**Background**

Growers with small, wet or terraced fields cannot bring a tractor sprayer in, and spraying from a knapsack exposes the worker. Spraying contractors want a battery-electric unmanned crop spraying helicopter that two people can bring in a van, fly from a farm track and refill beside the field. About 200 a year will be built.

**Goals**

- Carry 16 litres of spray mix.
- Spread a full load within 8 minutes while flying at 5 m/s, with at least 1.5 m between the outermost nozzles.
- Do this, plus 2 minutes of transit and turns at hover power, on one battery charge, and land with at least 20 % of it left.
- Hover fully loaded within the continuous rating of the drive.
- If the motor stops in flight, both rotors must keep turning together, so that the pilot can autorotate.
- Keep its balance as the tanks empty.

**Constraints**

- Take-off mass with full tanks: 30 kg at most.
- Width when ready to fly, rotor included: 2.5 m at most.
- Folded by hand for the van: 2.4 m long, 0.6 m wide and 0.75 m high at most.
- Landings at 3 g, fully loaded and level, on rough ground. In a tail-low landing something other than the tail rotor must touch first.
- The open spray boom must bear a 50 N push by hand, up or down, at its tip.
- Outdoor use in dust and spray mist; the electronics must be protected from both.
- The drive battery must be disconnected from outside, with all covers closed.

---

**What 16 litres asks of the rotor**

The mix weighs 16 kg. The dry machine is budgeted at 12.8 kg with its battery, but my estimate part by part is 14.8 kg, so I size everything for 30.8 kg, or 302 N.

The rotor may be 2.5 m wide. At 2.2 m the ideal hover power is 302 N × 5.7 m/s = 1.7 kW; at 1.8 m it would be 2.1 kW. Going to the full 2.5 m would push the tail rotor 150 mm further back on a longer boom. I take 2.2 m and 1,280 rpm. With 20 % induced loss and about 0.95 kW of blade drag (estimate), the shaft needs 3.0 kW. At 75 % overall efficiency that is 4.0 kW from the battery.

**Liquid beside the mast, battery in the nose**

One tank 200 mm behind the mast would move the centre of gravity by 16 × 200 / 30.8 = 104 mm as it empties. Two tanks, one each side and centred 9 mm ahead of the mast, avoid this. They stand inside the landing frame on foam-covered tubes. The battery sits in the nose and balances the tail.

Two 2.5 mm side plates of 7075, 70 mm apart, carry the transmission, the battery and three of the four servos. Two milled decks between them hold the countershaft's bearings and two of the mast's; a tower on the upper deck holds the mast's third. Dowels set the decks and the mast tower, so the mast's three bearings stand in line.

**Ten to one in a narrow body**

The motor runs at 12,800 rpm. A single module 2 stage on a 15-tooth pinion would need 150 teeth, a gear 300 mm across in a canopy 180 mm wide without its air scoops. So a belt (18 to 50 teeth) drives a countershaft, whose pinion drives a 54-tooth gear: 2.78 × 3.6 = 10. That gear is 112 mm across and stands out through windows in the plates.

The drive gives 28 N m at the mast continuously and 47 N m at peak. Hover takes 3.0 kW / 134 rad/s = 22.4 N m, plus about 2 N m for the tail. The gear is glass-filled nylon on a hardened pinion. Its teeth carry 28 N m / 54 mm = 519 N, about 32 MPa at the root; their life must be tested.

One M4 bolt of grade 12.9 crosses hub and mast. At 47 N m it carries 47 / 0.015 = 3.1 kN a side, or 357 MPa on its 8.78 mm² thread section.

**Where the freewheel goes**

On the mast it would see 47 N m, and the sprag insert that fits there is rated at 20. On the countershaft it sees 5 × 50/18 = 13.9 N m. It sits there, inside the 50-tooth pulley. When the motor stops, pulley and belt stop, while gears and both rotors run on.

**Driving the tail**

A separate tail motor would die with the battery just when the pilot needs it. A shaft needs two bevel boxes. I use a 9 mm toothed belt from the mast, 72 to 16 teeth, which twists a quarter turn inside the 40 mm boom. The boom slides in its clamps to tension it. The tail turns at 5,760 rpm, and the discs clear each other by 1,350 − 1,100 − 200 = 50 mm.

Hover asks 22.4 / 1.35 = 17 N of tail thrust, and peak torque 35 N. The blades should give about 40 N before they stall, an estimate to be tested. A bent tube under the boom's rear end reaches about 48 mm lower than the tail disc.

**Holding and steering the blades**

Each 430 g carbon blade pulls with 0.43 × 0.58 × 134² = 4.5 kN. A thrust bearing in each grip passes this to a 12 mm spindle through an M8 end bolt. The spindle rocks in two polyurethane dampers. Each blade hangs on one 8 mm shoulder screw in double shear, about 45 MPa, and folds about it.

Three servos at 120 degrees move the swashplate. Each gives 4.8 / 0.024 = 200 N at stall, 600 N together. I estimate 1 to 3 N m of pitch moment a blade. At 3 N m the two pitch links ask 176 N, which is 1.4 N m a servo. A 3.2 N m servo is rated at only 1.1 N m continuous; these are rated at 1.6 N m.

**Spraying and folding**

Five anti-drip nozzles at 0.48 l/min give 2.4 l/min. The diaphragm pump delivers 2.5 l/min, so there is little to spare. Hoses carry the liquid outside the pipes, so the folds need no seals. The wings fold back beside the boom. A friction washer under disc springs holds them open.

**Energy and wiring**

Mean power from full to empty is about 3.1 kW. Over 8.7 minutes that is 450 Wh, and with 20 % in reserve 562 Wh. The 44.4 V, 14 Ah pack holds 622 Wh.

Heavy leads run from the pack to an anti-spark plug on the left, then to the speed controller and motor. A separate 7.4 V pack feeds servos and flight controller, so steering survives when the drive is cut. Most of the thinner leads are tied to the side plates or the boom, and enter a gasketed box through split grommets.

**Making 200 a year**

That number carries few moulds.

- Side plates, struts and other thin flat pieces are laser cut; the side plates' dowel holes are machined afterwards.
- The main rotor's hub and grips, the clamps and the split rings are turned or milled from 7075. Both bearing seats of a deck are bored in one set-up.
- Landing frame tubes are 16 × 1 mm 6061, bent or sawn and joined by twelve identical bolted tees, so a bent hoop (two legs and their cross member) can be replaced.
- Only tanks and canopy get moulds. The HDPE tanks have 1 degree of draft from their middle plane. The canopy is two formed ABS halves.
- The box hood and lid are sintered PA12.

Blades, motor, servos, pump, nozzles, belts and bearings are bought, and so are the electronics except the pump's circuit board.

**Assembly and service**

Both belts are endless, so they go over the open shafts before the upper deck closes the stack. The right plate with the front servo, the motor and the left plate follow, then the two rear servos, swashplate and head. The boom slides on over the tail belt, and the tail is built round the belt's end. The airframe is then lowered onto the landing frame. With the canopy off and one thumb screw out, the battery tray slides forward. Drain plugs and the filter screen come out downward.

**Check against the brief**

The model that follows does not have four changes asked for below yet: a lighter frame, spray folds that are pressed harder, sealed packs, aerial and level probes, and rounded shoulders on the tail hub. All hold up its release.

- 16 litres: met. With the usual 5 % of air above the mix each tank needs 8.4 l. Tanks 169 mm high would hold about 7.85 l each to the brim, so they are 180 mm high: 11 mm over 336 × 168 mm adds 0.62 l, which makes 8.47 l each and 16.9 l in all.
- Spreading time: met, 16 / 2.4 = 6.7 minutes. Nozzle spread: met, 1.74 m.
- Charge left: 28 % by the sum above, or 23 % if transit and turns are all flown at the full load's 4.0 kW; to be tested.
- Loaded hover: about 24 of 28 N m; to be tested.
- Rotors turning after motor failure: met by the freewheel and the tail drive from the mast.
- Balance: the tanks' centre stays 9 mm from the mast; trim to be tested. Sideways, one tank left full beside an empty one would shift the centre of gravity by 8 × 115 / 22.8 = 40 mm, so how evenly they empty has to be worked out and tested too.
- Take-off mass 30 kg: missed by 0.8 kg on the parts estimate. I keep the 3.4 kg battery for its reserve, so frame and fittings must lose that much, and whatever the stronger folds add; where has to be worked out part by part.
- Width ready to fly: met, 2.2 m.
- Folded size: met, about 2.12 × 0.54 × 0.67 m with the blades set to zero pitch. At the 5 degrees of mid travel one folded blade rises by 995 × sin 5° = 87 mm, and the height is 0.74 m.
- 3 g landing: to be tested. The hoops see most, 91 N × 180 mm on 166 mm³, about 100 MPa. On rough ground two of the four feet may take it all: about 200 MPa, where 6061-T6 yields at 240. That case has to be worked out first.
- Tail-low landing: met, the guard touches first.
- 50 N at the spray tip: missed. The pipes hold: at the bolt holes the wings' 7075 sees 50 N × 633 mm / 119 mm³ = 267 MPa and yields at about 500, and the centre pipe's 6061 sees about 150 of 240. But the folds start to gape at about 15 N (970 N × 10 mm / 660 mm) until their springs go flat. The push asks 3.3 kN of them (50 N × 660 mm / 10 mm) even with the lap bearing on its very edge, so they must press with about 5 kN, which takes nested springs on a longer screw. How to set them has to be worked out: the nut locks against the screw's shoulder, five nested springs are squeezed by only 0.25 mm, and 0.05 mm less in each one's thickness would undo that. Folding by hand must then be tested.
- Protection from dust and mist: met for the speed controller, missed for the packs, the aerial and the level probes, to be tested for the rest. The speed controller stands outside the sealed box, under a canopy that is open at the back, where mist would get into an open one. So it is potted to IP65, tight against dust and water jets; its cooling must be tested. The satellite aerial, the tanks' level probes and both packs, with their protection circuits, are outside the box too and have no sealing specified: they must be bought sealed or be covered.
- Disconnecting from outside: met, the plug stands out of the canopy.

Two more weak spots are the servos' continuous load and the tail hub's 5 mm journals, which reach about 245 MPa at peak thrust. Both need endurance tests. Either could bring the machine down, so the servos are rated at 1.6 N m continuous for the 1.4 N m asked of them, and the hub is made of quenched and tempered 42CrMo4, nickel-plated: 303 stainless can yield at that stress. The journals' shoulders are still drawn sharp; they need a radius, and the notch stress there must be worked out.

design.py (build123d, millimetres) builds the pieces and their assembly, and ends with product, the parts list, where each made piece names the folder of its shop programs. Part 1 of 5:

FILE: design.py
"""Unmanned electric crop spraying helicopter, 16 litres. The nose points to +x, the left side to +y; the mast stands on x = y = 0."""

import math
from bisect import bisect
from functools import cache

from build123d import *


def sin(degrees):
    return math.sin(math.radians(degrees))


def cos(degrees):
    return math.cos(math.radians(degrees))


def tan(degrees):
    return math.tan(math.radians(degrees))


# ---------------------------------------------------------------- Main sizes
HUB_Z = 644  # main rotor plane
ROTOR_RADIUS = 1100
BOOM_Z = 439
BOOM_D = 40
TAIL_X = -1350  # tail rotor shaft
TAIL_RADIUS = 200
FRAME_HALF = 35  # inner faces of the side plates
PLATE = 2.5
FRAME_OUT = FRAME_HALF + PLATE
MAST_D = 15
TUBE, TUBE_WALL = 16, 1  # landing frame and spray pipes
LEG_X = 134
TRACK_HALF = 215
SKID_Z, RAIL_Z, HOOP_Z = 13, 119, 343
SPRAY_X, SPRAY_Z = -232, 290
SLIP = 0.1  # play of a tube in its socket or clamp
LEAD = 0.4  # lead-in of seats and shaft ends
SLIT = 2
TIGHT = 0.08  # interference of bushes, plugs and the clutch
BOND = 0.03  # play of a seat that is bonded with retaining compound

# ---------------------------------------------------------------- Standard sizes
PITCH = {2.5: 0.45, 3: 0.5, 4: 0.7, 5: 0.8, 6: 1, 8: 1.25}  # ISO metric coarse
CORE = {2.5: 2.05, 3: 2.5, 4: 3.3, 5: 4.2, 6: 5, 8: 6.8}
CLEAR = {3: 3.4, 4: 4.5, 5: 5.5, 6: 6.6, 8: 9}
CAP_HEAD = {3: (5.5, 2.5), 4: (7, 3), 5: (8.5, 4), 6: (10, 5), 8: (13, 6)}  # ISO 4762: head, key
BUTTON_HEAD = {2.5: (4.7, 1.4, 1.5), 3: (5.7, 1.65, 2), 4: (7.6, 2.2, 2.5)}  # ISO 7380: head, height, key
LOCK_NUT = {3: (5.5, 2.4, 4), 4: (7, 3.2, 5), 5: (8, 4.7, 6.2), 6: (10, 5.2, 7)}  # ISO 10511: flats, hexagon, height
BOLT_FIT = {4: 4.1, 8: 8.1}  # reamed holes for bolts in shear
WASHER = {3: (3.2, 7, 0.5)}  # ISO 7089: bore, outside, thickness
BOLT_WASHER, BOLT_SPACER, WIDE_WASHER = (8.4, 16, 2), (4.1, 7, 2), (3.2, 9, 0.8)  # the last is DIN 9021
DOWEL_D, DOWEL_LENGTH, DOWEL_SLIP = 3, 10, 3.02  # ISO 2338 m6, and the reamer for its free end
BEARING = {"6002": (15, 32, 9), "6802": (15, 24, 5), "6806": (30, 42, 7), "6900": (10, 22, 6), "6901": (12, 24, 6),
           "6800": (10, 19, 5), "688": (8, 16, 5), "685": (5, 11, 5)}  # bore, outside, width
MAIN_THRUST, TAIL_THRUST = (12, 23, 7.5), (5, 10, 4)  # F12-23M and F5-10M
SHOULDER = {4: (3, 7, 1.5, 7, 3), 5: (4, 8, 2, 9, 4), 8: (6, 11, 2.6, 13, 5.5)}  # shoulder screws: thread, its length, its neck, head, head's height
SHOULDER_LENGTH, PIVOT_D, PIVOT_PLAY, BUSH_D = 6, 4, 0.1, 6
GROMMET = {8: (5, 12, 1.8), 16: (12, 21, 2)}  # by their hole: bore, flange, its thickness
BELT_PITCH, BELT_LAND, BELT_BACK = 5, 0.57, 1.17  # HTD 5M: land and back lie inside and outside the pitch line
GROOVE_D, GROOVE_DEPTH = 3.3, 2.2
SERVO_CASE = (40.4, 20, 26.7, 10)  # standard servo: length, width, below and above the ears' underside
SERVO_EARS, SERVO_EAR, SERVO_HOLES, SERVO_AXIS, SERVO_THREAD = 54.5, 2.5, (49.5, 10), 10.1, 2.5
SERVO_MIDDLE = SERVO_AXIS - SERVO_CASE[0] / 2
SERVO_WINDOW = (SERVO_CASE[0] + 0.6, SERVO_CASE[1] + 0.6)
SERVO_SCREWS = [(SERVO_MIDDLE + i * SERVO_HOLES[0] / 2, j * SERVO_HOLES[1] / 2) for i in (-1, 1) for j in (-1, 1)]
HORN, HORN_FACE = 24, 16.6  # reach, and its outer face above the ears' underside
BALL_D, BALL_FOOT, BALL_TOP = 7, 4.5, 3  # M3 ball link: the ball's centre from its seat and from the screw's head
EYE_LENGTH, EYE_THREAD, BALL_THREAD = 16, 10, 9

X, Y, Z = Vector(1, 0, 0), Vector(0, 1, 0), Vector(0, 0, 1)
SIDES = (-1, 1)  # right, left
UP_FROM = (Align.CENTER, Align.CENTER, Align.MIN)
DOWN_FROM = (Align.CENTER, Align.CENTER, Align.MAX)


# ---------------------------------------------------------------- Features
def at(point, out=Z, along=None):
    """A place whose z points out of a face."""
    return Plane(origin=point, z_dir=out, x_dir=along).location


def axis_of(place, local=Z):
    return (place * Pos(local)).position - place.position


def bored(d, depth, *places, lead=0):
    """Plain holes, with a lead-in if asked."""
    with Locations(*places):
        Cylinder(d / 2, depth, align=DOWN_FROM, mode=Mode.SUBTRACT)
        if lead:
            Cone(d / 2, d / 2 + lead, lead, align=DOWN_FROM, mode=Mode.SUBTRACT)


def tapped(size, depth, *places):
    """Blind threads: the core hole runs three pitches deeper."""
    bored(size, depth, *places)
    bored(CORE[size], depth + 3 * PITCH[size], *places)


def chamfered(profile):
    """The points (r, z) of a profile; a third number is the chamfer of that corner."""
    points = []
    for k, corner in enumerate(profile):
        here = Vector(corner[:2])
        if len(corner) == 2:
            points.append(corner)
        for neighbour in (profile[k - 1], profile[(k + 1) % len(profile)]) * (len(corner) - 2):
            point = here + (Vector(neighbour[:2]) - here).normalized() * corner[2]
            points.append((point.X, point.Y))
    return points


def section(profile):
    """The half section of a turned piece, to be revolved about z."""
    with BuildSketch(Plane.XZ) as half:
        with BuildLine():
            Polyline(*chamfered(profile), close=True)
        make_face()
    return half.sketch


def rounded(corners, radius):
    """A polygon with round corners; a third number is a corner's own radius."""
    with BuildSketch() as shape:
        with BuildLine():
            Polyline(*[corner[:2] for corner in corners], close=True)
        make_face()
        for corner in corners:
            if r := (corner[2] if len(corner) > 2 else radius):
                fillet(shape.vertices().sort_by_distance((*corner[:2], 0))[0], r)
    return shape.sketch


def blend(sketch, radius, inside=True):
    """Rounds a sketch's inside corners, as an end mill leaves them, or else its outside corners."""
    shape, corners = sketch.face(), []
    for corner in shape.vertices():
        ring = [Vector(corner) + Vector(cos(a), sin(a)) * 0.1 for a in range(7, 360, 15)]
        share = sum(shape.is_inside(point) for point in ring) / len(ring)
        if share > 0.55 if inside else share < 0.45:
            corners.append(corner)
    fillet(corners, radius)


def ring_profile(bore, outside, length, lead=0.3):
    return [(bore / 2, 0, lead), (outside / 2, 0, lead), (outside / 2, length, lead), (bore / 2, length, lead)]


# ---------------------------------------------------------------- Bought fasteners, bearings and links
def socket(key, top, depth):
    with BuildSketch(Plane.XY.offset(top)) as hexagon:
        RegularPolygon(key / 2, 6, major_radius=False)
    extrude(hexagon.sketch, amount=-depth, mode=Mode.SUBTRACT)


def shank(size, length):
    return [(0, 0), (0, -length), (size / 2, -length, 0.12 * size), (size / 2, 0)]


def make_cap_screw(size, length):
    head, key = CAP_HEAD[size]
    with BuildPart() as screw:
        revolve(section([*shank(size, length)[1:], (head / 2, 0), (head / 2, size, size / 10), (0, size)]), Axis.Z)
        socket(key, size, 0.55 * size)
    return screw.part


def make_button_screw(size, length):
    head, height, key = BUTTON_HEAD[size]
    with BuildPart() as screw:
        with BuildSketch(Plane.XZ):
            with BuildLine():
                Polyline((0.2 * head, height), (0, height), *chamfered(shank(size, length))[1:], (head / 2, 0), (head / 2, 0.15 * height))
                RadiusArc((head / 2, 0.15 * height), (0.2 * head, height), -0.6 * head)
            make_face()
        revolve(axis=Axis.Z)
        socket(key, height, 0.6 * height)
    return screw.part


def make_set_screw(size, length):
    with BuildPart() as screw:
        revolve(section(shank(size, length)), Axis.Z)
        socket(size / 2, 0, size / 2)
    return screw.part


def make_shoulder_screw(d, length):
    size, threaded, neck, head, height = SHOULDER[d]
    with BuildPart() as screw:
        revolve(section([(0, -threaded), (size / 2, -threaded, 0.3), (size / 2, -neck), (0.37 * size, -neck), (0.37 * size, 0), (d / 2, 0), (d / 2, length),
                         (head / 2, length), (head / 2, length + height, 0.3), (0, length + height)]), Axis.Z)
        socket(d / 2, length + height, height / 2)
    return screw.part


def make_thumb_screw(length):
    with BuildPart() as screw:
        revolve(section([*shank(4, length)[1:], (8, 0, 0.4), (8, 3.5, 0.4), (0, 3.5)]), Axis.Z)
        with PolarLocations(8.3, 20):
            Cylinder(0.6, 3.5, align=UP_FROM, mode=Mode.SUBTRACT)
    return screw.part


def make_stud(length):
    with BuildPart() as stud:
        Cylinder(1.5, length, align=DOWN_FROM)
    return stud.part


def make_lock_nut(size):
    flats, hexagon, height = LOCK_NUT[size]
    with BuildPart() as nut:
        with BuildSketch():
            RegularPolygon(flats / 2, 6, major_radius=False)
        extrude(amount=hexagon)
        Cylinder(0.47 * flats, height, align=UP_FROM)
        fillet(nut.edges().sort_by(Axis.Z)[-1], 0.07 * flats)
        Hole(size / 2)
    return nut.part


def make_dowel(d):
    with BuildPart() as dowel:
        revolve(section([(0, 0), (d / 2, 0, d / 10), (d / 2, DOWEL_LENGTH, d / 10), (0, DOWEL_LENGTH)]), Axis.Z)
    return dowel.part


def make_split_ring(bore, outside, length, gap):
    """Snap rings and spring pins, as they sit."""
    with BuildPart() as ring:
        Cylinder(outside / 2, length, align=UP_FROM)
        Hole(bore / 2)
        Box(outside, gap, length, align=(Align.MIN, Align.CENTER, Align.MIN), mode=Mode.SUBTRACT)
    return ring.part


def make_ring(bore, outside, length):
    """Washers, shims, spacers and bushes."""
    with BuildPart() as ring:
        Cylinder(outside / 2, length, align=UP_FROM)
        Hole(bore / 2)
    return ring.part


def inner_ring_d(number):
    bore, outside, _ = BEARING[number]
    return bore + 0.32 * (outside - bore)


def make_inner_ring(number):
    bore, _, width = BEARING[number]
    with BuildPart() as ring:
        revolve(section([(bore / 2, 0, 0.3), (inner_ring_d(number) / 2, 0), (inner_ring_d(number) / 2, width), (bore / 2, width, 0.3)]), Axis.Z)
    return ring.part


def make_outer_ring(number):
    """With its balls and the two seals, which lie below its faces."""
    bore, outside, width = BEARING[number]
    lip, rim = inner_ring_d(number) / 2 + 0.05, outside / 2 - 0.14 * (outside - bore)
    with BuildPart() as ring:
        revolve(section([(lip, 0.3), (rim, 0.3), (rim, 0), (outside / 2, 0, 0.3), (outside / 2, width, 0.3), (rim, width),
                         (rim, width - 0.3), (lip, width - 0.3)]), Axis.Z)
    return ring.part


def make_thrust_housing_race(size):
    """The looser race with the ball cage."""
    bore, outside, height = size
    with BuildPart() as race:
        revolve(section(ring_profile(bore + 0.4, outside, 0.7 * height, 0.2)), Axis.Z)
    return race.part


def make_thrust_shaft_race(size):
    bore, outside, height = size
    with BuildPart() as race:
        revolve(section([(r, z + 0.7 * height, c) for r, z, c in ring_profile(bore, outside - 0.4, 0.3 * height, 0.2)]), Axis.Z)
    return race.part


def make_link_ball():
    with BuildPart() as ball:
        Sphere(BALL_D / 2)
        with Locations((0, 0, -BALL_FOOT)):
            Cylinder(2.3, BALL_FOOT + BALL_TOP, align=UP_FROM)
            Cylinder(BALL_D, BALL_FOOT + BALL_TOP, align=UP_FROM, mode=Mode.INTERSECT)
        Hole(1.55)
    return ball.part


def make_link_eye():
    """The ball's bore lies along z, the shank along x."""
    with BuildPart() as eye:
        Cylinder(5, 3)
        with Locations(at((4, 0, 0), X)):
            Cone(1.4, 2.6, 3, align=UP_FROM)
        with Locations(at((7, 0, 0), X)):
            Cylinder(2.6, EYE_LENGTH - 7, align=UP_FROM)
        Sphere(BALL_D / 2 + 0.03, mode=Mode.SUBTRACT)
        bored(3, EYE_THREAD, at((EYE_LENGTH, 0, 0), X))
    return eye.part


def make_servo_case():
    length, width, below, above = SERVO_CASE
    with BuildPart() as case:
        with BuildSketch(Plane.XY.offset(-below)):
            with Locations((SERVO_MIDDLE, 0)):
                RectangleRounded(length, width, 1.5)
        extrude(amount=below + above)
        with BuildSketch():
            with Locations((SERVO_MIDDLE, 0)):
                RectangleRounded(SERVO_EARS, width, 1.6)
            with Locations(*SERVO_SCREWS):
                Circle(SERVO_THREAD / 2 + 0.15, mode=Mode.SUBTRACT)  # eyelets
        extrude(amount=SERVO_EAR)
        with Locations((0, 0, above)):
            Cylinder(6.5, 1.6, align=UP_FROM)
        bored(6, 4, (0, 0, above + 1.6))
    return case.part


def make_servo_horn():
    """The output spline with its aluminium horn and the horn's screw."""
    with BuildPart() as horn:
        with Locations((0, 0, HORN_FACE)):
            Cylinder(2.95, 9, align=DOWN_FROM)
            Cylinder(5, 4.5, align=DOWN_FROM)
            Cylinder(2.7, 1.5, align=UP_FROM)
        with BuildSketch(Plane.XY.offset(HORN_FACE)):
            SlotCenterPoint((HORN / 2, 0), (HORN, 0), 7)
        extrude(amount=-4)
        socket(2, HORN_FACE + 1.5, 1.2)
        bored(3, 4, (HORN, 0, HORN_FACE))
    return horn.part


# ---------------------------------------------------------------- Main drive
MODULE, GEAR_TEETH, PINION_TEETH, BACKLASH = 2, 54, 15, 0.15
MOTOR_PULLEY_TEETH, COUNTER_PULLEY_TEETH, MAIN_BELT_WIDTH = 18, 50, 20
DRIVE_PULLEY_TEETH, TAIL_PULLEY_TEETH, TAIL_BELT_WIDTH = 72, 16, 9
GEAR_RATIO = GEAR_TEETH / PINION_TEETH
TAIL_RATIO = DRIVE_PULLEY_TEETH / TAIL_PULLEY_TEETH
COUNTER_X = MODULE * (GEAR_TEETH + PINION_TEETH) / 2
MOTOR_X = COUNTER_X + 86.2  # the span of the 350 belt
DECK = 12
LOWER_DECK_Z, UPPER_DECK_Z = 398, 474  # the faces that look at each other
MAIN_BELT_Z, GEAR_Z = 413, 460
MAST_FOOT, MAST_TOP, MAST_BORE = 387, 628, 10
DRIVE_BOLT_Z, HUB_BOLT_Z = 427, 620
GEAR_WIDTH, GEAR_WEB, GEAR_RIM, GEAR_WINDOW = 20, 6, 46, 16
GEAR_HUB_D, GEAR_HUB_LENGTH, GEAR_HUB_Z, GEAR_FLANGE = 29, 26, 446, (52, 5)
GEAR_BOLT_CIRCLE, GEAR_SPOKES, GEAR_DOWEL = 42, 6, 5
GEAR_SHANK, GEAR_SHANK_Z = 21, DRIVE_BOLT_Z - 6  # the hub's shank, and its foot
GEAR_DOWELS = PolarLocations(GEAR_BOLT_CIRCLE / 2, GEAR_SPOKES).locations  # they carry the torque, one at each spoke
GEAR_SCREWS = PolarLocations(GEAR_BOLT_CIRCLE / 2, GEAR_SPOKES, 180 / GEAR_SPOKES).locations
KEY = (3, 3, 18)  # DIN 6885 A
KEY_SUNK = 1.8
COUNTER_D = BEARING["6900"][0] + 0.01  # tight in its bearings
CLUTCH_BORE, CLUTCH_D = 15, 23
CLUTCH_RACE, CLUTCH_COLLAR = (32, 26), 35  # the outer race: its seat in the pulley and its length; the collar under the pulley
CLUTCH_Z, CLUTCH_FLOAT = MAIN_BELT_Z - CLUTCH_RACE[1] / 2, 0.2  # the race's foot, and its end play on the countershaft
COUNTER_SHOULDER_Z = CLUTCH_Z + CLUTCH_RACE[1] + CLUTCH_FLOAT
MOTOR_D, MOTOR_LENGTH, MOTOR_SHAFT, MOTOR_BOLT_CIRCLE = 62, 62, 8, 30
MOTOR_Z, MOTOR_MOUNT, MOTOR_MOUNT_SCREW = 441, 9, 16
MOTOR_PILOT = 18
SUPPORT_Z, SUPPORT = 392, 7
PILLAR_D, PILLAR_BORE, PILLAR_Y, PILLAR_SUNK = 12, 8, 26, 2
IDLER_X, IDLER_D, IDLER_FLANGE, IDLER_HUB = -78, 18, 22, 15
TAIL_RUN_Y = 11.5  # the belt's runs where they enter the boom
IDLER_Y = TAIL_RUN_Y + BELT_BACK + IDLER_D / 2
BRIDGE = (10, 14)
BRIDGE_TOP = BOOM_Z - IDLER_HUB / 2


def pitch_radius(teeth):
    return teeth * BELT_PITCH / (2 * math.pi)


def pulley_radius(teeth):
    return pitch_radius(teeth) - BELT_LAND


def pulley_outline(teeth):
    with BuildSketch() as outline:
        Circle(pulley_radius(teeth))
        with PolarLocations(pulley_radius(teeth) - GROOVE_DEPTH + GROOVE_D / 2 + 1, teeth):
            SlotCenterToCenter(2, GROOVE_D, mode=Mode.SUBTRACT)
    return outline.sketch


def spoke_windows(hub, rim, spokes, width):
    with BuildSketch() as windows:
        Circle(rim)
        Circle(hub, mode=Mode.SUBTRACT)
        with PolarLocations(rim / 2, spokes):
            Rectangle(rim + 2, width, mode=Mode.SUBTRACT)
        fillet(windows.vertices(), 3.5)
    return windows.sketch


def gear_outline(teeth):
    """Involute teeth, 20 degrees; the first one lies on +x."""
    pitch = MODULE * teeth / 2
    base, root, tip = pitch * cos(20), pitch - 1.25 * MODULE, pitch + MODULE

    def flank(radius, side, turn):
        pressure = math.acos(min(base / radius, 1))
        half = math.pi / (2 * teeth) - BACKLASH / (2 * pitch) + tan(20) - math.radians(20) - math.tan(pressure) + pressure
        return radius * math.cos(turn + side * half), radius * math.sin(turn + side * half)

    foot = max(base, root)
    radii = [foot + (tip - foot) * k / 2 for k in range(3)]
    with BuildSketch() as outline:
        with BuildLine():
            for k in range(teeth):
                turn, following = 2 * math.pi * k / teeth, 2 * math.pi * (k + 1) / teeth
                for side in SIDES:
                    ThreePointArc(*[flank(r, side, turn) for r in radii])
                    if foot > root:
                        Line(flank(root, side, turn), flank(foot, side, turn))
                Line(flank(tip, -1, turn), flank(tip, 1, turn))
                Line(flank(root, 1, turn), flank(root, -1, following))
        make_face()
    return outline.sketch


MAST_PROFILE = [(MAST_BORE / 2, 0), (MAST_D / 2, 0, 0.6), (MAST_D / 2, MAST_TOP - MAST_FOOT, 0.6), (MAST_BORE / 2, MAST_TOP - MAST_FOOT)]


def make_mast():
    with BuildPart() as mast:
        revolve(section(MAST_PROFILE), Axis.Z)
        bored(BOLT_FIT[4], MAST_D, *[at((0, MAST_D / 2, z - MAST_FOOT), Y) for z in (DRIVE_BOLT_Z, HUB_BOLT_Z)])
    return mast.part


COLLAR, COLLAR_LIP, COLLAR_SCREW, COLLAR_EAR = 9, 0.6, 12.5, 6


def make_mast_collar():
    """Its lip, on z = 0, bears on a bearing's inner ring."""
    with BuildPart() as collar:
        with BuildSketch(Plane.XY.offset(COLLAR_LIP)) as plan:
            Circle(11)
            Rectangle(COLLAR_SCREW + 4, 2 * COLLAR_EAR, align=(Align.MIN, Align.CENTER))
            blend(plan, 1.5)
        extrude(amount=COLLAR - COLLAR_LIP)
        Cylinder(10, COLLAR_LIP, align=UP_FROM)
        bored(MAST_D, COLLAR, (0, 0, COLLAR), lead=LEAD)
        Box(20, SLIT, COLLAR, align=(Align.MIN, Align.CENTER, Align.MIN), mode=Mode.SUBTRACT)
        screw = at((COLLAR_SCREW, COLLAR_EAR, (COLLAR + COLLAR_LIP) / 2), Y)
        bored(CLEAR[3], COLLAR_EAR, screw)
        bored(3, 2 * COLLAR_EAR, screw)
    return collar.part


GEAR_TIP = MODULE * (GEAR_TEETH + 2) / 2
GEAR_PROFILE = [(GEAR_HUB_D / 2 + 0.05, -GEAR_WEB / 2), (GEAR_RIM, -GEAR_WEB / 2), (GEAR_RIM, -GEAR_WIDTH / 2), (GEAR_TIP, -GEAR_WIDTH / 2),
                (GEAR_TIP, GEAR_WIDTH / 2), (GEAR_RIM, GEAR_WIDTH / 2), (GEAR_RIM, GEAR_WEB / 2), (GEAR_HUB_D / 2 + 0.05, GEAR_WEB / 2)]


def make_main_gear():
    with BuildPart() as gear:
        extrude(gear_outline(GEAR_TEETH), amount=GEAR_WIDTH / 2, both=True)
        bored(2 * GEAR_RIM, (GEAR_WIDTH - GEAR_WEB) / 2, *[at(Z * s * GEAR_WIDTH / 2, Z * s) for s in SIDES])
        Hole(GEAR_PROFILE[0][0])
        with Locations(*GEAR_DOWELS):
            Hole(GEAR_DOWEL / 2)
        with Locations(*GEAR_SCREWS):
            Hole(CLEAR[3] / 2)
        with PolarLocations(34, GEAR_SPOKES, 180 / GEAR_SPOKES):
            Hole(GEAR_WINDOW / 2)
    return gear.part


GEAR_SEAT = GEAR_Z - GEAR_WEB / 2 - GEAR_HUB_Z
GEAR_HUB_PROFILE = [(MAST_D / 2, GEAR_SHANK_Z - GEAR_HUB_Z, LEAD), ((GEAR_SHANK - BOND) / 2, GEAR_SHANK_Z - GEAR_HUB_Z, LEAD), ((GEAR_SHANK - BOND) / 2, 0),
                    (GEAR_HUB_D / 2, 0), (GEAR_HUB_D / 2, GEAR_SEAT - GEAR_FLANGE[1]), (GEAR_FLANGE[0] / 2, GEAR_SEAT - GEAR_FLANGE[1], 0.3),
                    (GEAR_FLANGE[0] / 2, GEAR_SEAT, 0.3), (GEAR_HUB_D / 2, GEAR_SEAT), (GEAR_HUB_D / 2, GEAR_HUB_LENGTH, LEAD), (MAST_D / 2, GEAR_HUB_LENGTH, LEAD)]


def make_gear_hub():
    """Its shank carries the tail drive pulley, and one cross bolt fixes both to the mast."""
    with BuildPart() as hub:
        revolve(section(GEAR_HUB_PROFILE), Axis.Z)
        bored(BOLT_FIT[4], GEAR_SHANK, at((0, GEAR_SHANK / 2, DRIVE_BOLT_Z - GEAR_HUB_Z), Y))
        with Locations(*GEAR_DOWELS):
            Hole(GEAR_DOWEL / 2)
        with Locations(*GEAR_SCREWS):
            Hole(3 / 2)
    return hub.part


CARRIER_D, CARRIER_WIDTH = BEARING["6802"][1] - 0.01, BEARING["6802"][2]
COUNTER_WIDTH = MAIN_BELT_WIDTH + 2
RACE_D, RACE_SEAT = CLUTCH_RACE[0] - BOND, (CLUTCH_RACE[1] - COUNTER_WIDTH) / 2
RACE_BORE = [(CARRIER_D / 2, CLUTCH_RACE[1], LEAD), (CARRIER_D / 2, CLUTCH_RACE[1] - CARRIER_WIDTH), (CLUTCH_D / 2, CLUTCH_RACE[1] - CARRIER_WIDTH),
             (CLUTCH_D / 2, CARRIER_WIDTH), (CARRIER_D / 2, CARRIER_WIDTH), (CARRIER_D / 2, 0, LEAD)]
RACE_OUTSIDE = [(CLUTCH_COLLAR / 2, 0, 0.3), (CLUTCH_COLLAR / 2, RACE_SEAT, 0.3), (RACE_D / 2, RACE_SEAT), (RACE_D / 2, CLUTCH_RACE[1], LEAD)]


def key_outline(tight=0):
    with BuildSketch(Plane.YZ.offset(RACE_D / 2 - KEY_SUNK)) as outline:
        with Locations((0, CLUTCH_RACE[1] / 2)):
            SlotOverall(KEY[2], KEY[0] + tight, rotation=90)
    return outline.sketch


def make_clutch_race():
    """It is keyed into the counter pulley. Its hardened bore is the outer race of the sprags; the countershaft is the inner one."""
    with BuildPart() as race:
        revolve(section(RACE_OUTSIDE + RACE_BORE), Axis.Z)
        extrude(key_outline(), amount=KEY[1], mode=Mode.SUBTRACT)
    return race.part


SPRAGS, SPRAG_D, SPRAG_WASHER = 14, 3, 2


def make_sprag_clutch():
    length, circle = CLUTCH_RACE[1] - 2 * CARRIER_WIDTH, (CLUTCH_BORE + SPRAG_D - TIGHT) / 2
    with BuildPart() as clutch:
        revolve(section(ring_profile(CLUTCH_BORE + 2 * LEAD, CLUTCH_D + TIGHT, length)), Axis.Z)
        with Locations((0, 0, SPRAG_WASHER)):
            Cylinder(circle, length - 2 * SPRAG_WASHER, align=UP_FROM, mode=Mode.SUBTRACT)
            with PolarLocations(circle, SPRAGS):
                Cylinder(SPRAG_D / 2, length - 2 * SPRAG_WASHER, align=UP_FROM)
    return clutch.part


DRIVE_HUB, DRIVE_HUB_FLAT = 28, 13
DRIVE_WIDTH = TAIL_BELT_WIDTH + 2
DRIVE_PULLEY_PROFILE = [(GEAR_SHANK / 2, GEAR_SHANK_Z - BOOM_Z, LEAD), (DRIVE_HUB / 2, GEAR_SHANK_Z - BOOM_Z, LEAD), (DRIVE_HUB / 2, -DRIVE_WIDTH / 2),
                        (pulley_radius(DRIVE_PULLEY_TEETH), -DRIVE_WIDTH / 2), (pulley_radius(DRIVE_PULLEY_TEETH), DRIVE_WIDTH / 2),
                        (DRIVE_HUB_FLAT, DRIVE_WIDTH / 2), (DRIVE_HUB_FLAT, GEAR_HUB_Z - BOOM_Z), (GEAR_SHANK / 2, GEAR_HUB_Z - BOOM_Z, LEAD)]


def make_tail_drive_pulley():
    with BuildPart() as pulley:
        revolve(section(DRIVE_PULLEY_PROFILE), Axis.Z)
        extrude(pulley_outline(DRIVE_PULLEY_TEETH), amount=20, both=True, mode=Mode.INTERSECT)
        extrude(spoke_windows(DRIVE_HUB / 2 + 1, 52, 6, 3.5), amount=DRIVE_WIDTH / 2, both=True, mode=Mode.SUBTRACT)
        with Locations(*[(0, s * (DRIVE_HUB_FLAT + 1), -DRIVE_WIDTH / 2) for s in SIDES]):
            Box(DRIVE_HUB, 2, 20, align=DOWN_FROM, mode=Mode.SUBTRACT)
        bored(BOLT_FIT[4], DRIVE_HUB, at((0, DRIVE_HUB / 2, DRIVE_BOLT_Z - BOOM_Z), Y))
    return pulley.part


COUNTER_BORE = CLUTCH_RACE[0]
COUNTER_PULLEY_PROFILE = [(COUNTER_BORE / 2, -COUNTER_WIDTH / 2, LEAD), (pulley_radius(COUNTER_PULLEY_TEETH), -COUNTER_WIDTH / 2),
                          (pulley_radius(COUNTER_PULLEY_TEETH), COUNTER_WIDTH / 2), (COUNTER_BORE / 2, COUNTER_WIDTH / 2, LEAD)]
KEYWAY_TOP = COUNTER_BORE / 2 + 1.4


def make_counter_pulley():
    with BuildPart() as pulley:
        revolve(section(COUNTER_PULLEY_PROFILE), Axis.Z)
        extrude(pulley_outline(COUNTER_PULLEY_TEETH), amount=20, both=True, mode=Mode.INTERSECT)
        extrude(spoke_windows(KEYWAY_TOP + 2, 34.5, 5, 3), amount=COUNTER_WIDTH / 2, both=True, mode=Mode.SUBTRACT)
        Box(KEYWAY_TOP, KEY[0], COUNTER_WIDTH, align=(Align.MIN, Align.CENTER, Align.CENTER), mode=Mode.SUBTRACT)
    return pulley.part


PINION_TIP, PINION_WIDTH = MODULE * (PINION_TEETH + 2) / 2, GEAR_WIDTH + 2
COUNTERSHAFT_PROFILE = [(0, LOWER_DECK_Z - BEARING["6900"][2]), (COUNTER_D / 2, LOWER_DECK_Z - BEARING["6900"][2], LEAD), (COUNTER_D / 2, CLUTCH_Z),
                        (CLUTCH_BORE / 2, CLUTCH_Z, LEAD), (CLUTCH_BORE / 2, COUNTER_SHOULDER_Z),
                        (8.5, COUNTER_SHOULDER_Z), (8.5, GEAR_Z - PINION_WIDTH / 2, 1), (PINION_TIP, GEAR_Z - PINION_WIDTH / 2),
                        (PINION_TIP, GEAR_Z + PINION_WIDTH / 2), (6.8, GEAR_Z + PINION_WIDTH / 2, 1), (6.8, UPPER_DECK_Z), (COUNTER_D / 2, UPPER_DECK_Z),
                        (COUNTER_D / 2, UPPER_DECK_Z + BEARING["6900"][2], LEAD), (0, UPPER_DECK_Z + BEARING["6900"][2])]
COUNTERSHAFT_PROFILE = [(r, z - GEAR_Z, *rest) for r, z, *rest in COUNTERSHAFT_PROFILE]


def make_countershaft():
    """The pinion is cut on it; the sprags and their two bearings run on its ground middle step."""
    with BuildPart() as shaft:
        revolve(section(COUNTERSHAFT_PROFILE), Axis.Z)
        extrude(gear_outline(PINION_TEETH), amount=80, both=True, mode=Mode.INTERSECT)
    return shaft.part


def make_key():
    with BuildPart() as key:
        extrude(key_outline(0.02), amount=KEY[1])
    return key.part


PULLEY_HUB, PULLEY_FLANGE, SHAFT_FLAT, FLAT_WIDTH = 7, 1.5, 0.5, 6


def make_flanged_pulley(teeth, belt, play=0):
    """Stock pulley for an 8 shaft, its hub toward -z."""
    width = belt + 2
    with BuildPart() as pulley:
        extrude(pulley_outline(teeth), amount=width / 2, both=True)
        with Locations(*[at(Z * s * width / 2, Z * s) for s in SIDES]):
            Cylinder(pitch_radius(teeth) + 1.5, PULLEY_FLANGE, align=UP_FROM)
        with Locations((0, 0, -width / 2 - PULLEY_FLANGE)):
            Cylinder(8.5, PULLEY_HUB, align=DOWN_FROM)
        Hole((MOTOR_SHAFT + play) / 2)
        bored(4, 8.5, at((8.5, 0, pulley_screw_z(belt)), X))
    return pulley.part


def pulley_screw_z(belt):
    return -(belt / 2 + 1 + PULLEY_FLANGE + PULLEY_HUB / 2)


def belt_outline(pitch_line):
    """A toothed belt along a closed pitch line that runs anticlockwise from a tooth."""
    teeth = round(pitch_line.length / BELT_PITCH)
    spots = [((k * BELT_PITCH / pitch_line.length) % 1) for k in range(-teeth // 2, teeth // 2)]
    with BuildSketch() as belt:
        add(Face(pitch_line.offset_2d(BELT_BACK)))
        add(Face(pitch_line.offset_2d(-BELT_LAND)), mode=Mode.SUBTRACT)
        with Locations(*[at(pitch_line @ u, Z, pitch_line % u) for u in spots]), Locations((0, BELT_LAND + 0.45)):
            Circle(1.45)
    return belt.sketch


def make_main_belt():
    span, large, small = MOTOR_X - COUNTER_X, pitch_radius(COUNTER_PULLEY_TEETH), pitch_radius(MOTOR_PULLEY_TEETH)
    lean = math.degrees(math.asin((large - small) / span))
    a, b = [(large * sin(lean), s * large * cos(lean)) for s in SIDES], [(span + small * sin(lean), s * small * cos(lean)) for s in SIDES]
    with BuildLine() as loop:
        RadiusArc((-large, 0), a[0], -large)
        Line(a[0], b[0])
        ThreePointArc(b[0], (span + small, 0), b[1])
        Line(b[1], a[1])
        RadiusArc(a[1], (-large, 0), -large)
    with BuildPart() as belt:
        extrude(belt_outline(Wire(loop.edges())), amount=MAIN_BELT_WIDTH / 2, both=True)
    return belt.part


def make_tail_belt():
    """590 teeth. It leaves the mast's pulley between two idlers and twists a quarter turn in the boom; no teeth on the twisted runs."""
    large, small, idler = pitch_radius(DRIVE_PULLEY_TEETH), pitch_radius(TAIL_PULLEY_TEETH), IDLER_Y - TAIL_RUN_Y
    turn = math.degrees(math.atan2(IDLER_Y, IDLER_X) - math.acos((large + idler) / math.hypot(IDLER_X, IDLER_Y)))
    leave, meet = Vector(cos(turn), sin(turn)) * large, Vector(IDLER_X, IDLER_Y) - Vector(cos(turn), sin(turn)) * idler
    start, end = IDLER_X - 12, TAIL_X + 16
    with BuildLine() as front:
        RadiusArc((large, 0), leave, -large)
        Line(leave, meet)
        RadiusArc(meet, (IDLER_X, TAIL_RUN_Y), idler)
        Polyline((IDLER_X, TAIL_RUN_Y), (start - 20, TAIL_RUN_Y), (start - 20, 0))
        mirror(about=Plane.XZ)
    with BuildLine() as rear:
        RadiusArc((TAIL_X - small, 0), (TAIL_X, -small), -small)
        Polyline((TAIL_X, -small), (end + 20, -small), (end + 20, small), (TAIL_X, small))
        RadiusArc((TAIL_X, small), (TAIL_X - small, 0), -small)
    with BuildPart() as belt:
        for loop, plane, cut in ((front, Plane.XY, Plane.YZ.offset(start)), (rear, Plane.XZ, Plane.ZY.offset(-end))):
            wrap = extrude(plane * belt_outline(Wire(loop.edges())), amount=TAIL_BELT_WIDTH / 2, both=True, mode=Mode.PRIVATE)
            add(wrap.split(cut))
        for side in (0, 180):
            for k in range(7):
                with BuildSketch(Plane.YZ.offset(start + (end - start) * k / 6)):
                    with PolarLocations(TAIL_RUN_Y + (small - TAIL_RUN_Y) * k / 6 + (BELT_BACK - BELT_LAND) / 2, 1, side - 15 * k):
                        Rectangle(BELT_BACK + BELT_LAND, TAIL_BELT_WIDTH)
            loft()
    return belt.part


def make_idler_wheel():
    half = TAIL_BELT_WIDTH / 2 + 0.5
    with BuildPart() as wheel:
        revolve(section([(4.05, -half - 1), (IDLER_FLANGE / 2, -half - 1), (IDLER_FLANGE / 2, -half), (IDLER_D / 2, -half), (IDLER_D / 2, half),
                         (IDLER_FLANGE / 2, half), (IDLER_FLANGE / 2, half + 1), (4.05, half + 1)]), Axis.Z)
    return wheel.part


def make_idler_hub():
    half, end = TAIL_BELT_WIDTH / 2 + 1.55, IDLER_HUB / 2
    with BuildPart() as hub:
        revolve(section([(2.05, -end), (5, -end), (5, -half), (4, -half), (4, half), (5, half), (5, end), (2.05, end)]), Axis.Z)
    return hub.part


MOTOR_BASE, MOTOR_THREAD = 11, 8
MOTOR_BOLTS = [(MOTOR_BOLT_CIRCLE / 2 * cos(a), MOTOR_BOLT_CIRCLE / 2 * sin(a)) for a in range(45, 360, 90)]


def make_motor_stator():
    """Its face lies on z = 0, with a pilot and four M4 on a 30 circle; the winding stands inside the bell."""
    bore, pilot = MOTOR_SHAFT / 2 + 0.03, (MOTOR_PILOT - BOND) / 2
    with BuildPart() as stator:
        revolve(section([(bore, -3), (pilot, -3, LEAD), (pilot, 0), (MOTOR_D / 2, 0, 4), (MOTOR_D / 2, MOTOR_BASE), (MOTOR_D / 2 - 5, MOTOR_BASE),
                         (MOTOR_D / 2 - 5, MOTOR_LENGTH - 12), (8, MOTOR_LENGTH - 12), (8, MOTOR_LENGTH - 5), (bore, MOTOR_LENGTH - 5)]), Axis.Z)
        bored(4, MOTOR_THREAD, *[at(spot, -Z) for spot in MOTOR_BOLTS])
    return stator.part


def make_motor_rotor():
    foot, flat = SUPPORT_Z - BEARING["688"][2] - MOTOR_Z, MAIN_BELT_Z + pulley_screw_z(MAIN_BELT_WIDTH) - MOTOR_Z
    with BuildPart() as rotor:
        revolve(section([(0, foot), (MOTOR_SHAFT / 2, foot, LEAD), (MOTOR_SHAFT / 2, MOTOR_LENGTH - 5), (MOTOR_D / 2 - 4.5, MOTOR_LENGTH - 5),
                         (MOTOR_D / 2 - 4.5, MOTOR_BASE + 1), (MOTOR_D / 2, MOTOR_BASE + 1), (MOTOR_D / 2, MOTOR_LENGTH, 3), (0, MOTOR_LENGTH)]), Axis.Z)
        with PolarLocations(18, 6):
            bored(11, 5, (0, 0, MOTOR_LENGTH))  # cooling holes
        with Locations((MOTOR_SHAFT / 2, 0, flat)):
            Box(2 * SHAFT_FLAT, MOTOR_SHAFT, FLAT_WIDTH, mode=Mode.SUBTRACT)
    return rotor.part


# ---------------------------------------------------------------- Chassis
DECK_BARS = (-29, 29, COUNTER_X)
DECK_BAR, DECK_DOWEL, DECK_PAD = 9, 7, 11  # a bar's width; the dowel beside each outer bar, and the depth of its pad
DECK_DOWELS = (DECK_BARS[0] - DECK_DOWEL, DECK_BARS[2] + DECK_DOWEL)
TOWER_SCREWS = [(x, y) for x in DECK_BARS[:2] for y in (-13, 13)]
TOWER_DOWELS = [(x, math.copysign(6.5, x)) for x in DECK_BARS[:2]]
TOWER, TOWER_NOSE, GUIDE_SCREW = 38, 46, 7
TOWER_Z = UPPER_DECK_Z + DECK
SWASH_Z, SWASH_DROP, SWASH_RADIUS = 575, 14, 64  # centre of the ball; the outer ring's arms lie lower
SERVO_Z = 505
REAR_SERVO_X, FRONT_SERVO_X, SERVO_SPACER = SWASH_RADIUS * cos(120) - HORN, SWASH_RADIUS + HORN, 14
CLAMP_X, CLAMP_WIDTH, CLAMP_TOP, CLAMP_SCREWS, CLAMP_PINCH, CLAMP_EAR = (-112, -181), 12, 26, (8, 20), -25.5, 8
SADDLE_FOOT, SADDLE_TOP, SADDLE_WAIST, SADDLE_SCREW = SLIT / 2, 18, (9, 10), (5, 13)  # the waist: half its width, and its height
CAP_Y, CAP_WIDTH, CAP_HALF, CAP_BACK, CAP_SCREW = 19, 12, 16, 12, 11.5  # the caps that draw a tube into a saddle
SADDLE_ARCH = (13, SADDLE_TOP - 4, 4)  # half its width, its crown, its corners
STRUT, STRUT_X, STRUT_TOP_Z, BRACE_Z = 4, -150, 441, 391
NOZZLE_BAR_X, DISTRIBUTOR = -190, (-200, 330)
SPACERS = [(STRUT_X, BRACE_Z), (198, 431), (300, 456), (224, 280), (326, 275)]
PACK, PACK_X, PACK_Z = (170, 64, 148), 305, 297
TRAY_Z, TRAY, RAIL_SECTION, RAIL_LENGTH = 289, 2, (8, 16), 150
RAIL_SCREWS, RAIL_SCREW_Z, LATCH_X = (-65, 65), 284, 260
CONTROLLER, CONTROLLER_AT, CONTROLLER_SCREWS = (88, 56, 28), (261, 382), [(x, z) for x in (-37, 37) for z in (-21, 21)]
FUSE, FUSE_AT, FUSE_LUG = (30, 14, 10), (194, 395), 12
PACK_SOCKET, PACK_SOCKET_AT, PACK_SOCKET_SCREW = (46, 22, 32), (168, 362), 18
LOOM_X, LOOM_Z, TIED_STRIP = 120, 480, 14  # the leads rise ahead of the counter pulley and run aft above the main gear; each tie goes round a strip of the plate
RISER_TIES, LOOM_TIES = (386, 437), (-18, 18)
PLATE_OUTLINE = [(-190, 465), (-74, 465), (-72, 527), (-40, 527), (-38, 487), (43, 487), (46, 521), (110, 521), (136, 474), (178, 446), (222, 442),
                 (294, 463), (308, 463), (380, 306), (380, 280), (330, 268), (219, 272), (216, 291), (152, 351.5), (118, 351.5), (96, 376), (60, 386),
                 (-157, 386), (-157, 436), (-190, 436)]
PLATE_WINDOWS = [[(-142, 398), (-67, 398), (-67, 414), (-96, 414), (-96, 436), (-142, 436)],
                 [(-56, 399), (104, 399), (104, 428), (86, 473), (-45, 473), (-45, 461), (-64, 452), (-64, 428), (-56, 421)],
                 [(116, 396), (188, 396), (188, 426), (116, 426)],
                 [(110, 448), (158, 448), (126, 468), (117, 485), (96, 485)],
                 [(158, 361), (214, 309), (214, 420), (200, 420), (200, 376), (158, 376)],
                 [(233, 301), (289, 301), (289, 451), (233, 434)],
                 [(307, 301), (370, 301), (307, 438)]]
# Where screws pass the side plates, as x and z
DECK_SCREWS = [(x, z) for x in DECK_BARS for z in (LOWER_DECK_Z - DECK / 2, UPPER_DECK_Z + DECK / 2)]
DOWEL_HOLES, DOWEL_SLOTS = [[(x, z) for z in (LOWER_DECK_Z - DECK / 2, UPPER_DECK_Z + DECK / 2)] for x in DECK_DOWELS]
DOWEL_TRAVEL = 1  # a deck's rear dowel sets its place; the front one lies in a slot and only keeps it level
MOTOR_SLOTS = [(MOTOR_X + s * MOTOR_MOUNT_SCREW, MOTOR_Z - MOTOR_MOUNT / 2) for s in SIDES]
PACK_SOCKET_SCREWS = [(PACK_SOCKET_AT[0], PACK_SOCKET_AT[1] + s * PACK_SOCKET_SCREW) for s in SIDES]
BOOM_SCREWS = [(x, BOOM_Z + z) for x in CLAMP_X for z in CLAMP_SCREWS]
BRIDGE_SCREWS = [(IDLER_X, BRIDGE_TOP - z) for z in (3.5, 10.5)]
REAR_SERVO_SCREWS = [(REAR_SERVO_X + v, SERVO_Z + u) for u, v in SERVO_SCREWS]
FRONT_SERVO_SCREWS = [(FRONT_SERVO_X + u, SERVO_Z + v) for u, v in SERVO_SCREWS]


def saddle_screws(x, z):
    return [(x + s * SADDLE_SCREW[0], z + SADDLE_SCREW[1]) for s in SIDES]


PLATE_HOLES = {CLEAR[4]: DECK_SCREWS + BOOM_SCREWS + SPACERS + [(STRUT_X, STRUT_TOP_Z), (LATCH_X, TRAY_Z + TRAY / 2)],
               CLEAR[3]: BRIDGE_SCREWS + saddle_screws(LEG_X, HOOP_Z) + [(PACK_X + x, RAIL_SCREW_Z) for x in RAIL_SCREWS]
               + [(CONTROLLER_AT[0] + x, CONTROLLER_AT[1] + z) for x, z in CONTROLLER_SCREWS] + [(FUSE_AT[0], FUSE_AT[1] + FUSE_LUG)] + PACK_SOCKET_SCREWS,
               5: [(LOOM_X + s * (TIED_STRIP / 2 + 1.7), z) for z in RISER_TIES for s in SIDES],
               DOWEL_SLIP: DOWEL_HOLES,
               SERVO_THREAD: REAR_SERVO_SCREWS + FRONT_SERVO_SCREWS}


def make_side_plate():
    with BuildPart() as plate:
        with BuildSketch():
            add(rounded(PLATE_OUTLINE, 5))
            for window in PLATE_WINDOWS:
                add(rounded(window, 4), mode=Mode.SUBTRACT)
            with Locations(Location((REAR_SERVO_X, SERVO_Z + SERVO_MIDDLE), 90), (FRONT_SERVO_X + SERVO_MIDDLE, SERVO_Z)):
                RectangleRounded(*SERVO_WINDOW, 1.3, mode=Mode.SUBTRACT)
            with Locations(*MOTOR_SLOTS):
                SlotCenterToCenter(6, CLEAR[4], mode=Mode.SUBTRACT)
            with Locations(*DOWEL_SLOTS):
                SlotCenterToCenter(DOWEL_TRAVEL, DOWEL_SLIP, mode=Mode.SUBTRACT)
            for d, spots in PLATE_HOLES.items():
                with Locations(*spots):
                    Circle(d / 2, mode=Mode.SUBTRACT)
        extrude(amount=PLATE)
    return plate.part


BONDED = ("6806", "6800")  # thin rings, which a press would pinch; retainers take their thrust


def seat_size(number):
    """N7 for the bearing's outer ring, unless it is bonded."""
    return round(BEARING[number][1] + (BOND if number in BONDED else -0.01), 2)


def seat(number, place, through):
    """A bearing's seat; its shoulder bears on the outer ring alone."""
    bore, outside, width = BEARING[number]
    bored(seat_size(number), width, place, lead=LEAD)
    bored(round(outside - 0.24 * (outside - bore)), through, place)


def side_threads(size, depth, spots, half=FRAME_HALF):
    tapped(size, depth, *[at((x, s * half, z), Y * s) for x, z in spots for s in SIDES])


def make_bearing_deck():
    """Dowels set it in the side plates, and the tower on it, so that the mast's three bearings stand in line."""
    with BuildPart() as deck:
        with BuildSketch() as plan:
            Circle(20)
            with Locations((COUNTER_X, 0)):
                Circle(14.5)
            with Locations(*[(x, 0) for x in DECK_BARS]):
                Rectangle(DECK_BAR, 2 * FRAME_HALF)
            with Locations(*[(x, s * (FRAME_HALF - DECK_PAD / 2)) for x in DECK_DOWELS for s in SIDES]):
                Rectangle(DECK_DOWEL, DECK_PAD)
            with Locations(((DECK_BARS[0] + COUNTER_X) / 2, 0)):
                Rectangle(COUNTER_X - DECK_BARS[0], 12)
            Rectangle(2 * DECK_BARS[1], 30)
            blend(plan, 3.5)
        extrude(amount=-DECK)
        seat("6002", (0, 0, 0), DECK)
        seat("6900", (COUNTER_X, 0, 0), DECK)
        bored(4, DECK, *TOWER_SCREWS)
        bored(DOWEL_D, DECK, *[(x, -y) for x, y in TOWER_DOWELS])
        side_threads(4, 9, [(x, -DECK / 2) for x in DECK_BARS])
        bored(DOWEL_D, DOWEL_LENGTH - PLATE, *[at((x, s * FRAME_HALF, -DECK / 2), Y * s) for x in DECK_DOWELS for s in SIDES])
    return deck.part

def make_mast_tower():
    """The third mast bearing on four pillars, with a nose for the swashplate guide."""
    with BuildPart() as tower:
        with BuildSketch(Plane.XY.offset(TOWER)) as plan:
            Circle(20)
            Rectangle(2 * DECK_BARS[1] + 9, 35)
            Rectangle(TOWER_NOSE, 2 * GUIDE_SCREW + 8, align=(Align.MIN, Align.CENTER))
            blend(plan, 4.5)
        extrude(amount=-DECK)
        with BuildSketch():
            with Locations(*TOWER_SCREWS):
                Rectangle(DECK_BAR, DECK_BAR)
            with Locations(*TOWER_DOWELS):
                Rectangle(DECK_BAR, DECK_DOWEL)
        extrude(amount=TOWER - DECK)
        bored(DOWEL_SLIP, DOWEL_LENGTH / 2 + 1, *[at(spot, -Z) for spot in TOWER_DOWELS])
        seat("6002", at((0, 0, TOWER - DECK), -Z), DECK)
        bored(CLEAR[4], TOWER, *[(x, y, TOWER) for x, y in TOWER_SCREWS])
        tapped(3, 7, *[at((TOWER_NOSE, s * GUIDE_SCREW, TOWER - DECK / 2), X) for s in SIDES])
    return tower.part


def make_motor_mount():
    """It slides in the side plates' slots to tension the belt, and takes motor, pillars and shaft support with it."""
    pillars = [at((0, s * PILLAR_Y, -MOTOR_MOUNT), -Z) for s in SIDES]
    with BuildPart() as mount:
        Box(2 * MOTOR_MOUNT_SCREW + DECK_BAR, 2 * FRAME_HALF, MOTOR_MOUNT, align=DOWN_FROM)
        bored(MOTOR_PILOT, MOTOR_MOUNT, (0, 0, 0), lead=LEAD)
        bored(CLEAR[4], MOTOR_MOUNT, *MOTOR_BOLTS)
        bored(PILLAR_D, PILLAR_SUNK, *pillars, lead=LEAD)
        bored(4, MOTOR_MOUNT, *pillars)
        side_threads(4, 9, [(s * MOTOR_MOUNT_SCREW, -MOTOR_MOUNT / 2) for s in SIDES])
    return mount.part


PILLAR_PROFILE = ring_profile(PILLAR_BORE, PILLAR_D - BOND, MOTOR_Z - MOTOR_MOUNT - SUPPORT_Z + 2 * PILLAR_SUNK)


def make_motor_pillar():
    with BuildPart() as pillar:
        revolve(section(PILLAR_PROFILE), Axis.Z)
    return pillar.part


def make_shaft_support():
    """Carries the motor shaft's outboard bearing; it hangs from the motor mount on two pillars in bored seats."""
    pillars = [(0, s * PILLAR_Y) for s in SIDES]
    with BuildPart() as support:
        with BuildSketch() as plan:
            Circle(12)
            SlotCenterToCenter(2 * PILLAR_Y, PILLAR_D + 4, rotation=90)
            blend(plan, 4.5)
        extrude(amount=-SUPPORT)
        seat("688", (0, 0, 0), SUPPORT)
        bored(PILLAR_D, PILLAR_SUNK, *pillars, lead=LEAD)
        bored(CLEAR[4], SUPPORT, *pillars)
    return support.part


def make_idler_bridge():
    width, height = BRIDGE
    with BuildPart() as bridge:
        with BuildSketch(Plane.YZ):
            add(rounded([(-FRAME_HALF, 0), (-FRAME_HALF, -height), (-16, -height), (-10, -6, 5), (10, -6, 5), (16, -height), (FRAME_HALF, -height), (FRAME_HALF, 0)], 0))
        extrude(amount=width / 2, both=True)
        bored(4, height, *[(0, s * IDLER_Y, 0) for s in SIDES])
        side_threads(3, 7, [(0, z - BRIDGE_TOP) for _, z in BRIDGE_SCREWS])
    return bridge.part


def make_boom_clamp():
    """Its bore lies along x; the slit and the pinch screw are underneath. The boom is drawn back in it to tension the belt."""
    with BuildPart() as clamp:
        with BuildSketch(Plane.YZ) as outline:
            Circle(BOOM_D / 2 + 3.5)
            with Locations((0, CLAMP_TOP)):
                Rectangle(2 * FRAME_HALF, CLAMP_TOP - 3, align=(Align.CENTER, Align.MAX))
            Rectangle(2 * CLAMP_EAR, 5 - CLAMP_PINCH, align=(Align.CENTER, Align.MAX))
            blend(outline, 1.5)
        extrude(amount=CLAMP_WIDTH / 2, both=True)
        bored(BOOM_D + SLIP, CLAMP_WIDTH, at((CLAMP_WIDTH / 2, 0, 0), X), lead=LEAD)
        Box(CLAMP_WIDTH, SLIT, BOOM_D, align=DOWN_FROM, mode=Mode.SUBTRACT)
        pinch = at((0, -CLAMP_EAR, CLAMP_PINCH), -Y)
        bored(CLEAR[4], CLAMP_EAR, pinch)
        bored(4, 2 * CLAMP_EAR, pinch)
        side_threads(4, 9, [(0, z) for z in CLAMP_SCREWS])
        tapped(3, 7, *[(0, s * BOX_SCREW, CLAMP_TOP) for s in SIDES])
    return clamp.part


def saddle(half):
    """Sits on a 16 tube along y, which two caps clamp in its groove."""
    waist, shoulder = SADDLE_WAIST
    side = [(CAP_HALF, SADDLE_FOOT), (CAP_HALF, shoulder), (waist, shoulder), (waist, SADDLE_TOP)]
    with BuildPart() as block:
        with BuildSketch(Plane.XZ):
            Polygon(*side, *[(-x, z) for x, z in side[::-1]], align=None)
            Circle(TUBE / 2, mode=Mode.SUBTRACT)
        extrude(amount=half, both=True)
        with BuildSketch(Plane.YZ):
            half_arch, top, r = SADDLE_ARCH
            add(rounded([(-half_arch, 0), (half_arch, 0), (half_arch, top, r), (-half_arch, top, r)], 0))
        extrude(amount=CAP_HALF, both=True, mode=Mode.SUBTRACT)
        bored(4, shoulder, *[(i * CAP_SCREW, j * CAP_Y, shoulder) for i in SIDES for j in SIDES])
        side_threads(3, 8, saddle_screws(0, 0), half)
    return block.part


def clamp_half(hole):
    """Under a 16 tube along y; the thread in its back is for the pump's bracket."""
    with BuildPart() as cap:
        with BuildSketch(Plane.XZ):
            with Locations((0, -SLIT / 2)):
                Rectangle(2 * CAP_HALF, CAP_BACK - SLIT / 2, align=(Align.CENTER, Align.MAX))
            Circle(TUBE / 2, mode=Mode.SUBTRACT)
        extrude(amount=CAP_WIDTH / 2, both=True)
        bored(hole, CAP_BACK, *[(s * CAP_SCREW, 0, 0) for s in SIDES])
        bored(3, CAP_BACK, (0, 0, 0))
    return cap.part


def make_clamp_cap():
    return clamp_half(CLEAR[4])


def make_tapped_cap():
    return clamp_half(4)


def make_front_saddle():
    return saddle(FRAME_HALF)


def make_rear_saddle():
    return saddle(FRAME_OUT)


STRUT_OUTLINE = [(-158, 447), (-159, 378), (-165, 366), (-165, 340), (-242, 340), (-242, 298.5), (-222, 298.5), (-222, 320), (-195, 320), (-197, 283),
                 (-183, 283), (-181, 320), (-147, 320), (-145, 351.5), (-122, 351.5), (-122, 362), (-138, 373), (-142, 384), (-142, 447)]
STRUT_HOLES = {CLEAR[4]: [(STRUT_X, STRUT_TOP_Z), (STRUT_X, BRACE_Z), (NOZZLE_BAR_X, SPRAY_Z)],
               CLEAR[3]: saddle_screws(-LEG_X, HOOP_Z) + saddle_screws(SPRAY_X, SPRAY_Z) + [(DISTRIBUTOR[0] + s * 6, DISTRIBUTOR[1]) for s in SIDES]}


def make_rear_strut():
    """Joins the chassis to the rear hoop and reaches back to the spray pipe."""
    with BuildPart() as strut:
        with BuildSketch():
            add(rounded(STRUT_OUTLINE, 3))
            for d, spots in STRUT_HOLES.items():
                with Locations(*spots):
                    Circle(d / 2, mode=Mode.SUBTRACT)
        extrude(amount=STRUT)
    return strut.part


def bar(d, length, size, depth):
    """A round bar along z with a thread in each end."""
    with BuildPart() as piece:
        revolve(section(bar_profile(d, length)), Axis.Z)
        tapped(size, depth, (0, 0, length), at((0, 0, 0), -Z))
    return piece.part


def bar_profile(d, length):
    return [(0, 0), (d / 2, 0, LEAD), (d / 2, length, LEAD), (0, length)]


SPACER_D, SPACER_THREAD = 8, 11


def make_frame_spacer():
    return bar(SPACER_D, 2 * FRAME_HALF, 4, SPACER_THREAD)


POST_STUD, POST_THREAD, RELIEF = 10, 10, (3, 1.5)  # the relief of an M4 stud: diameter, width
FRONT_POST, REAR_POST, POST_HEAD, TOUCH_PAD = 44.4, 26.5, (20, 2), (2.8, 9)  # the pad: its thickness, and the slope of the canopy's cheek
TOMMY = 3  # the cross hole by which a post is tightened
STUD_RELIEF = [(2, -RELIEF[1]), (RELIEF[0] / 2, -RELIEF[1]), (RELIEF[0] / 2, 0)]
POST_FOOT = [(0, -POST_STUD), (2, -POST_STUD, 0.5), *STUD_RELIEF, (SPACER_D / 2, 0)]
FRONT_POST_PROFILE = [*POST_FOOT, (SPACER_D / 2, FRONT_POST, LEAD), (0, FRONT_POST)]
REAR_POST_PROFILE = [*POST_FOOT, (SPACER_D / 2, REAR_POST - POST_HEAD[1]), (POST_HEAD[0] / 2, REAR_POST - POST_HEAD[1]), (POST_HEAD[0] / 2, REAR_POST), (0, REAR_POST)]


def canopy_post(profile):
    """Its M4 stud takes the place of a frame screw."""
    with BuildPart() as post:
        revolve(section(profile), Axis.Z)
        bored(TOMMY, SPACER_D, at((SPACER_D / 2, 0, REAR_POST / 2), X))
    return post.part


def make_front_canopy_post():
    with BuildPart() as post:
        add(canopy_post(FRONT_POST_PROFILE))
        tapped(4, POST_THREAD, (0, 0, FRONT_POST))
    return post.part


def make_touch_pad():
    """As the cheek squeezes it, thickest toward +x."""
    thickness, slope = TOUCH_PAD
    with BuildPart() as pad:
        Cylinder(POST_HEAD[0] / 2, 2 * thickness, align=UP_FROM)
        split(bisect_by=Plane((0, 0, thickness), z_dir=(-sin(slope), 0, cos(slope))), keep=Keep.BOTTOM)
    return pad.part


def make_rear_canopy_post():
    """A hook-and-loop pad on its head holds the canopy's cheek."""
    return canopy_post(REAR_POST_PROFILE)


TRAY_GROOVE, TRAY_PLAY = 4, (0.3, 0.4)  # the tray's play in height, and to each side


def make_tray_rail():
    """Its back lies on z = 0; y is up, from the middle of the groove."""
    depth, height = RAIL_SECTION
    screw = RAIL_SCREW_Z - TRAY_Z - TRAY / 2
    with BuildPart() as rail:
        with Locations((0, screw - 4, 0)):
            Box(RAIL_LENGTH, height, depth, align=(Align.CENTER, Align.MIN, Align.MIN))
        with Locations((0, 0, depth)):
            Box(RAIL_LENGTH, TRAY + TRAY_PLAY[0], TRAY_GROOVE, align=DOWN_FROM, mode=Mode.SUBTRACT)
        bored(3, depth, *[(x, screw, depth) for x in RAIL_SCREWS])
        bored(4, depth, *[(s * (LATCH_X - PACK_X), 0, depth) for s in SIDES])
    return rail.part


def make_battery_tray():
    """Its one ear meets the right rail's end when the notch is at the latch screw, and bars it from going in back to front."""
    half = FRAME_HALF - RAIL_SECTION[0] + TRAY_GROOVE - TRAY_PLAY[1]
    with BuildPart() as tray:
        with BuildSketch():
            RectangleRounded(PACK[0], 2 * half, 5)
            with Locations((RAIL_LENGTH / 2, TRAY_PLAY[1] - FRAME_HALF)):
                RectangleRounded((PACK[0] - RAIL_LENGTH) / 2, 12, 1, align=(Align.MIN, Align.MIN))
            with Locations(*[(s * 40, 0) for s in SIDES]):
                RectangleRounded(60, 26, 8, mode=Mode.SUBTRACT)
            with Locations((LATCH_X - PACK_X, -half)):
                SlotOverall(11, CLEAR[4] + 0.3, rotation=90, mode=Mode.SUBTRACT)  # for the latch screw
        extrude(amount=TRAY)
    return tray.part


def make_block(length, width, height, radius):
    """Packs, pads and sealed electronic units, standing on z = 0."""
    with BuildPart() as block:
        Box(length, width, height, align=UP_FROM)
        fillet(block.edges().filter_by(Axis.X), radius)
    return block.part


STRAP = 1.2


def strap(corners, radius, width):
    """A webbing strap drawn tight round these corners."""
    with BuildPart() as band:
        with BuildSketch():
            inside = rounded(corners, radius)
            add(Face(inside.face().outer_wire().offset_2d(STRAP)))
            add(inside, mode=Mode.SUBTRACT)
        extrude(amount=width / 2, both=True)
    return band.part


def cable_tie(core, reach, radius):
    """A 3.6 tie round this section, and round the leads that lie at reach along x."""
    with BuildSketch() as hull:
        add(core)
        with Locations((reach, 0)):
            Circle(radius)
        make_hull()
    with BuildPart() as tie:
        with BuildSketch():
            add(Face(hull.face().outer_wire().offset_2d(STRAP)))
            add(hull.sketch, mode=Mode.SUBTRACT)
        extrude(amount=1.8, both=True)
        with Locations((reach + radius, 0, 0)):
            Box(4.6, 6.4, 6.2, align=(Align.MIN, Align.CENTER, Align.CENTER))
    return tie.part


LOOM_Y, LOOM = FRAME_OUT + 8.5, 6.2  # the leads along a side plate: their middle, and the radius of their bundle


def make_plate_tie():
    return cable_tie(Rectangle(PLATE, TIED_STRIP), LOOM_Y - FRAME_HALF - PLATE / 2, LOOM)


def make_pack_strap():
    return strap([(s * PACK[0] / 2, z) for s, z in ((-1, TRAY_Z), (1, TRAY_Z), (1, PACK_Z + PACK[2]), (-1, PACK_Z + PACK[2]))], 0.1, 25)
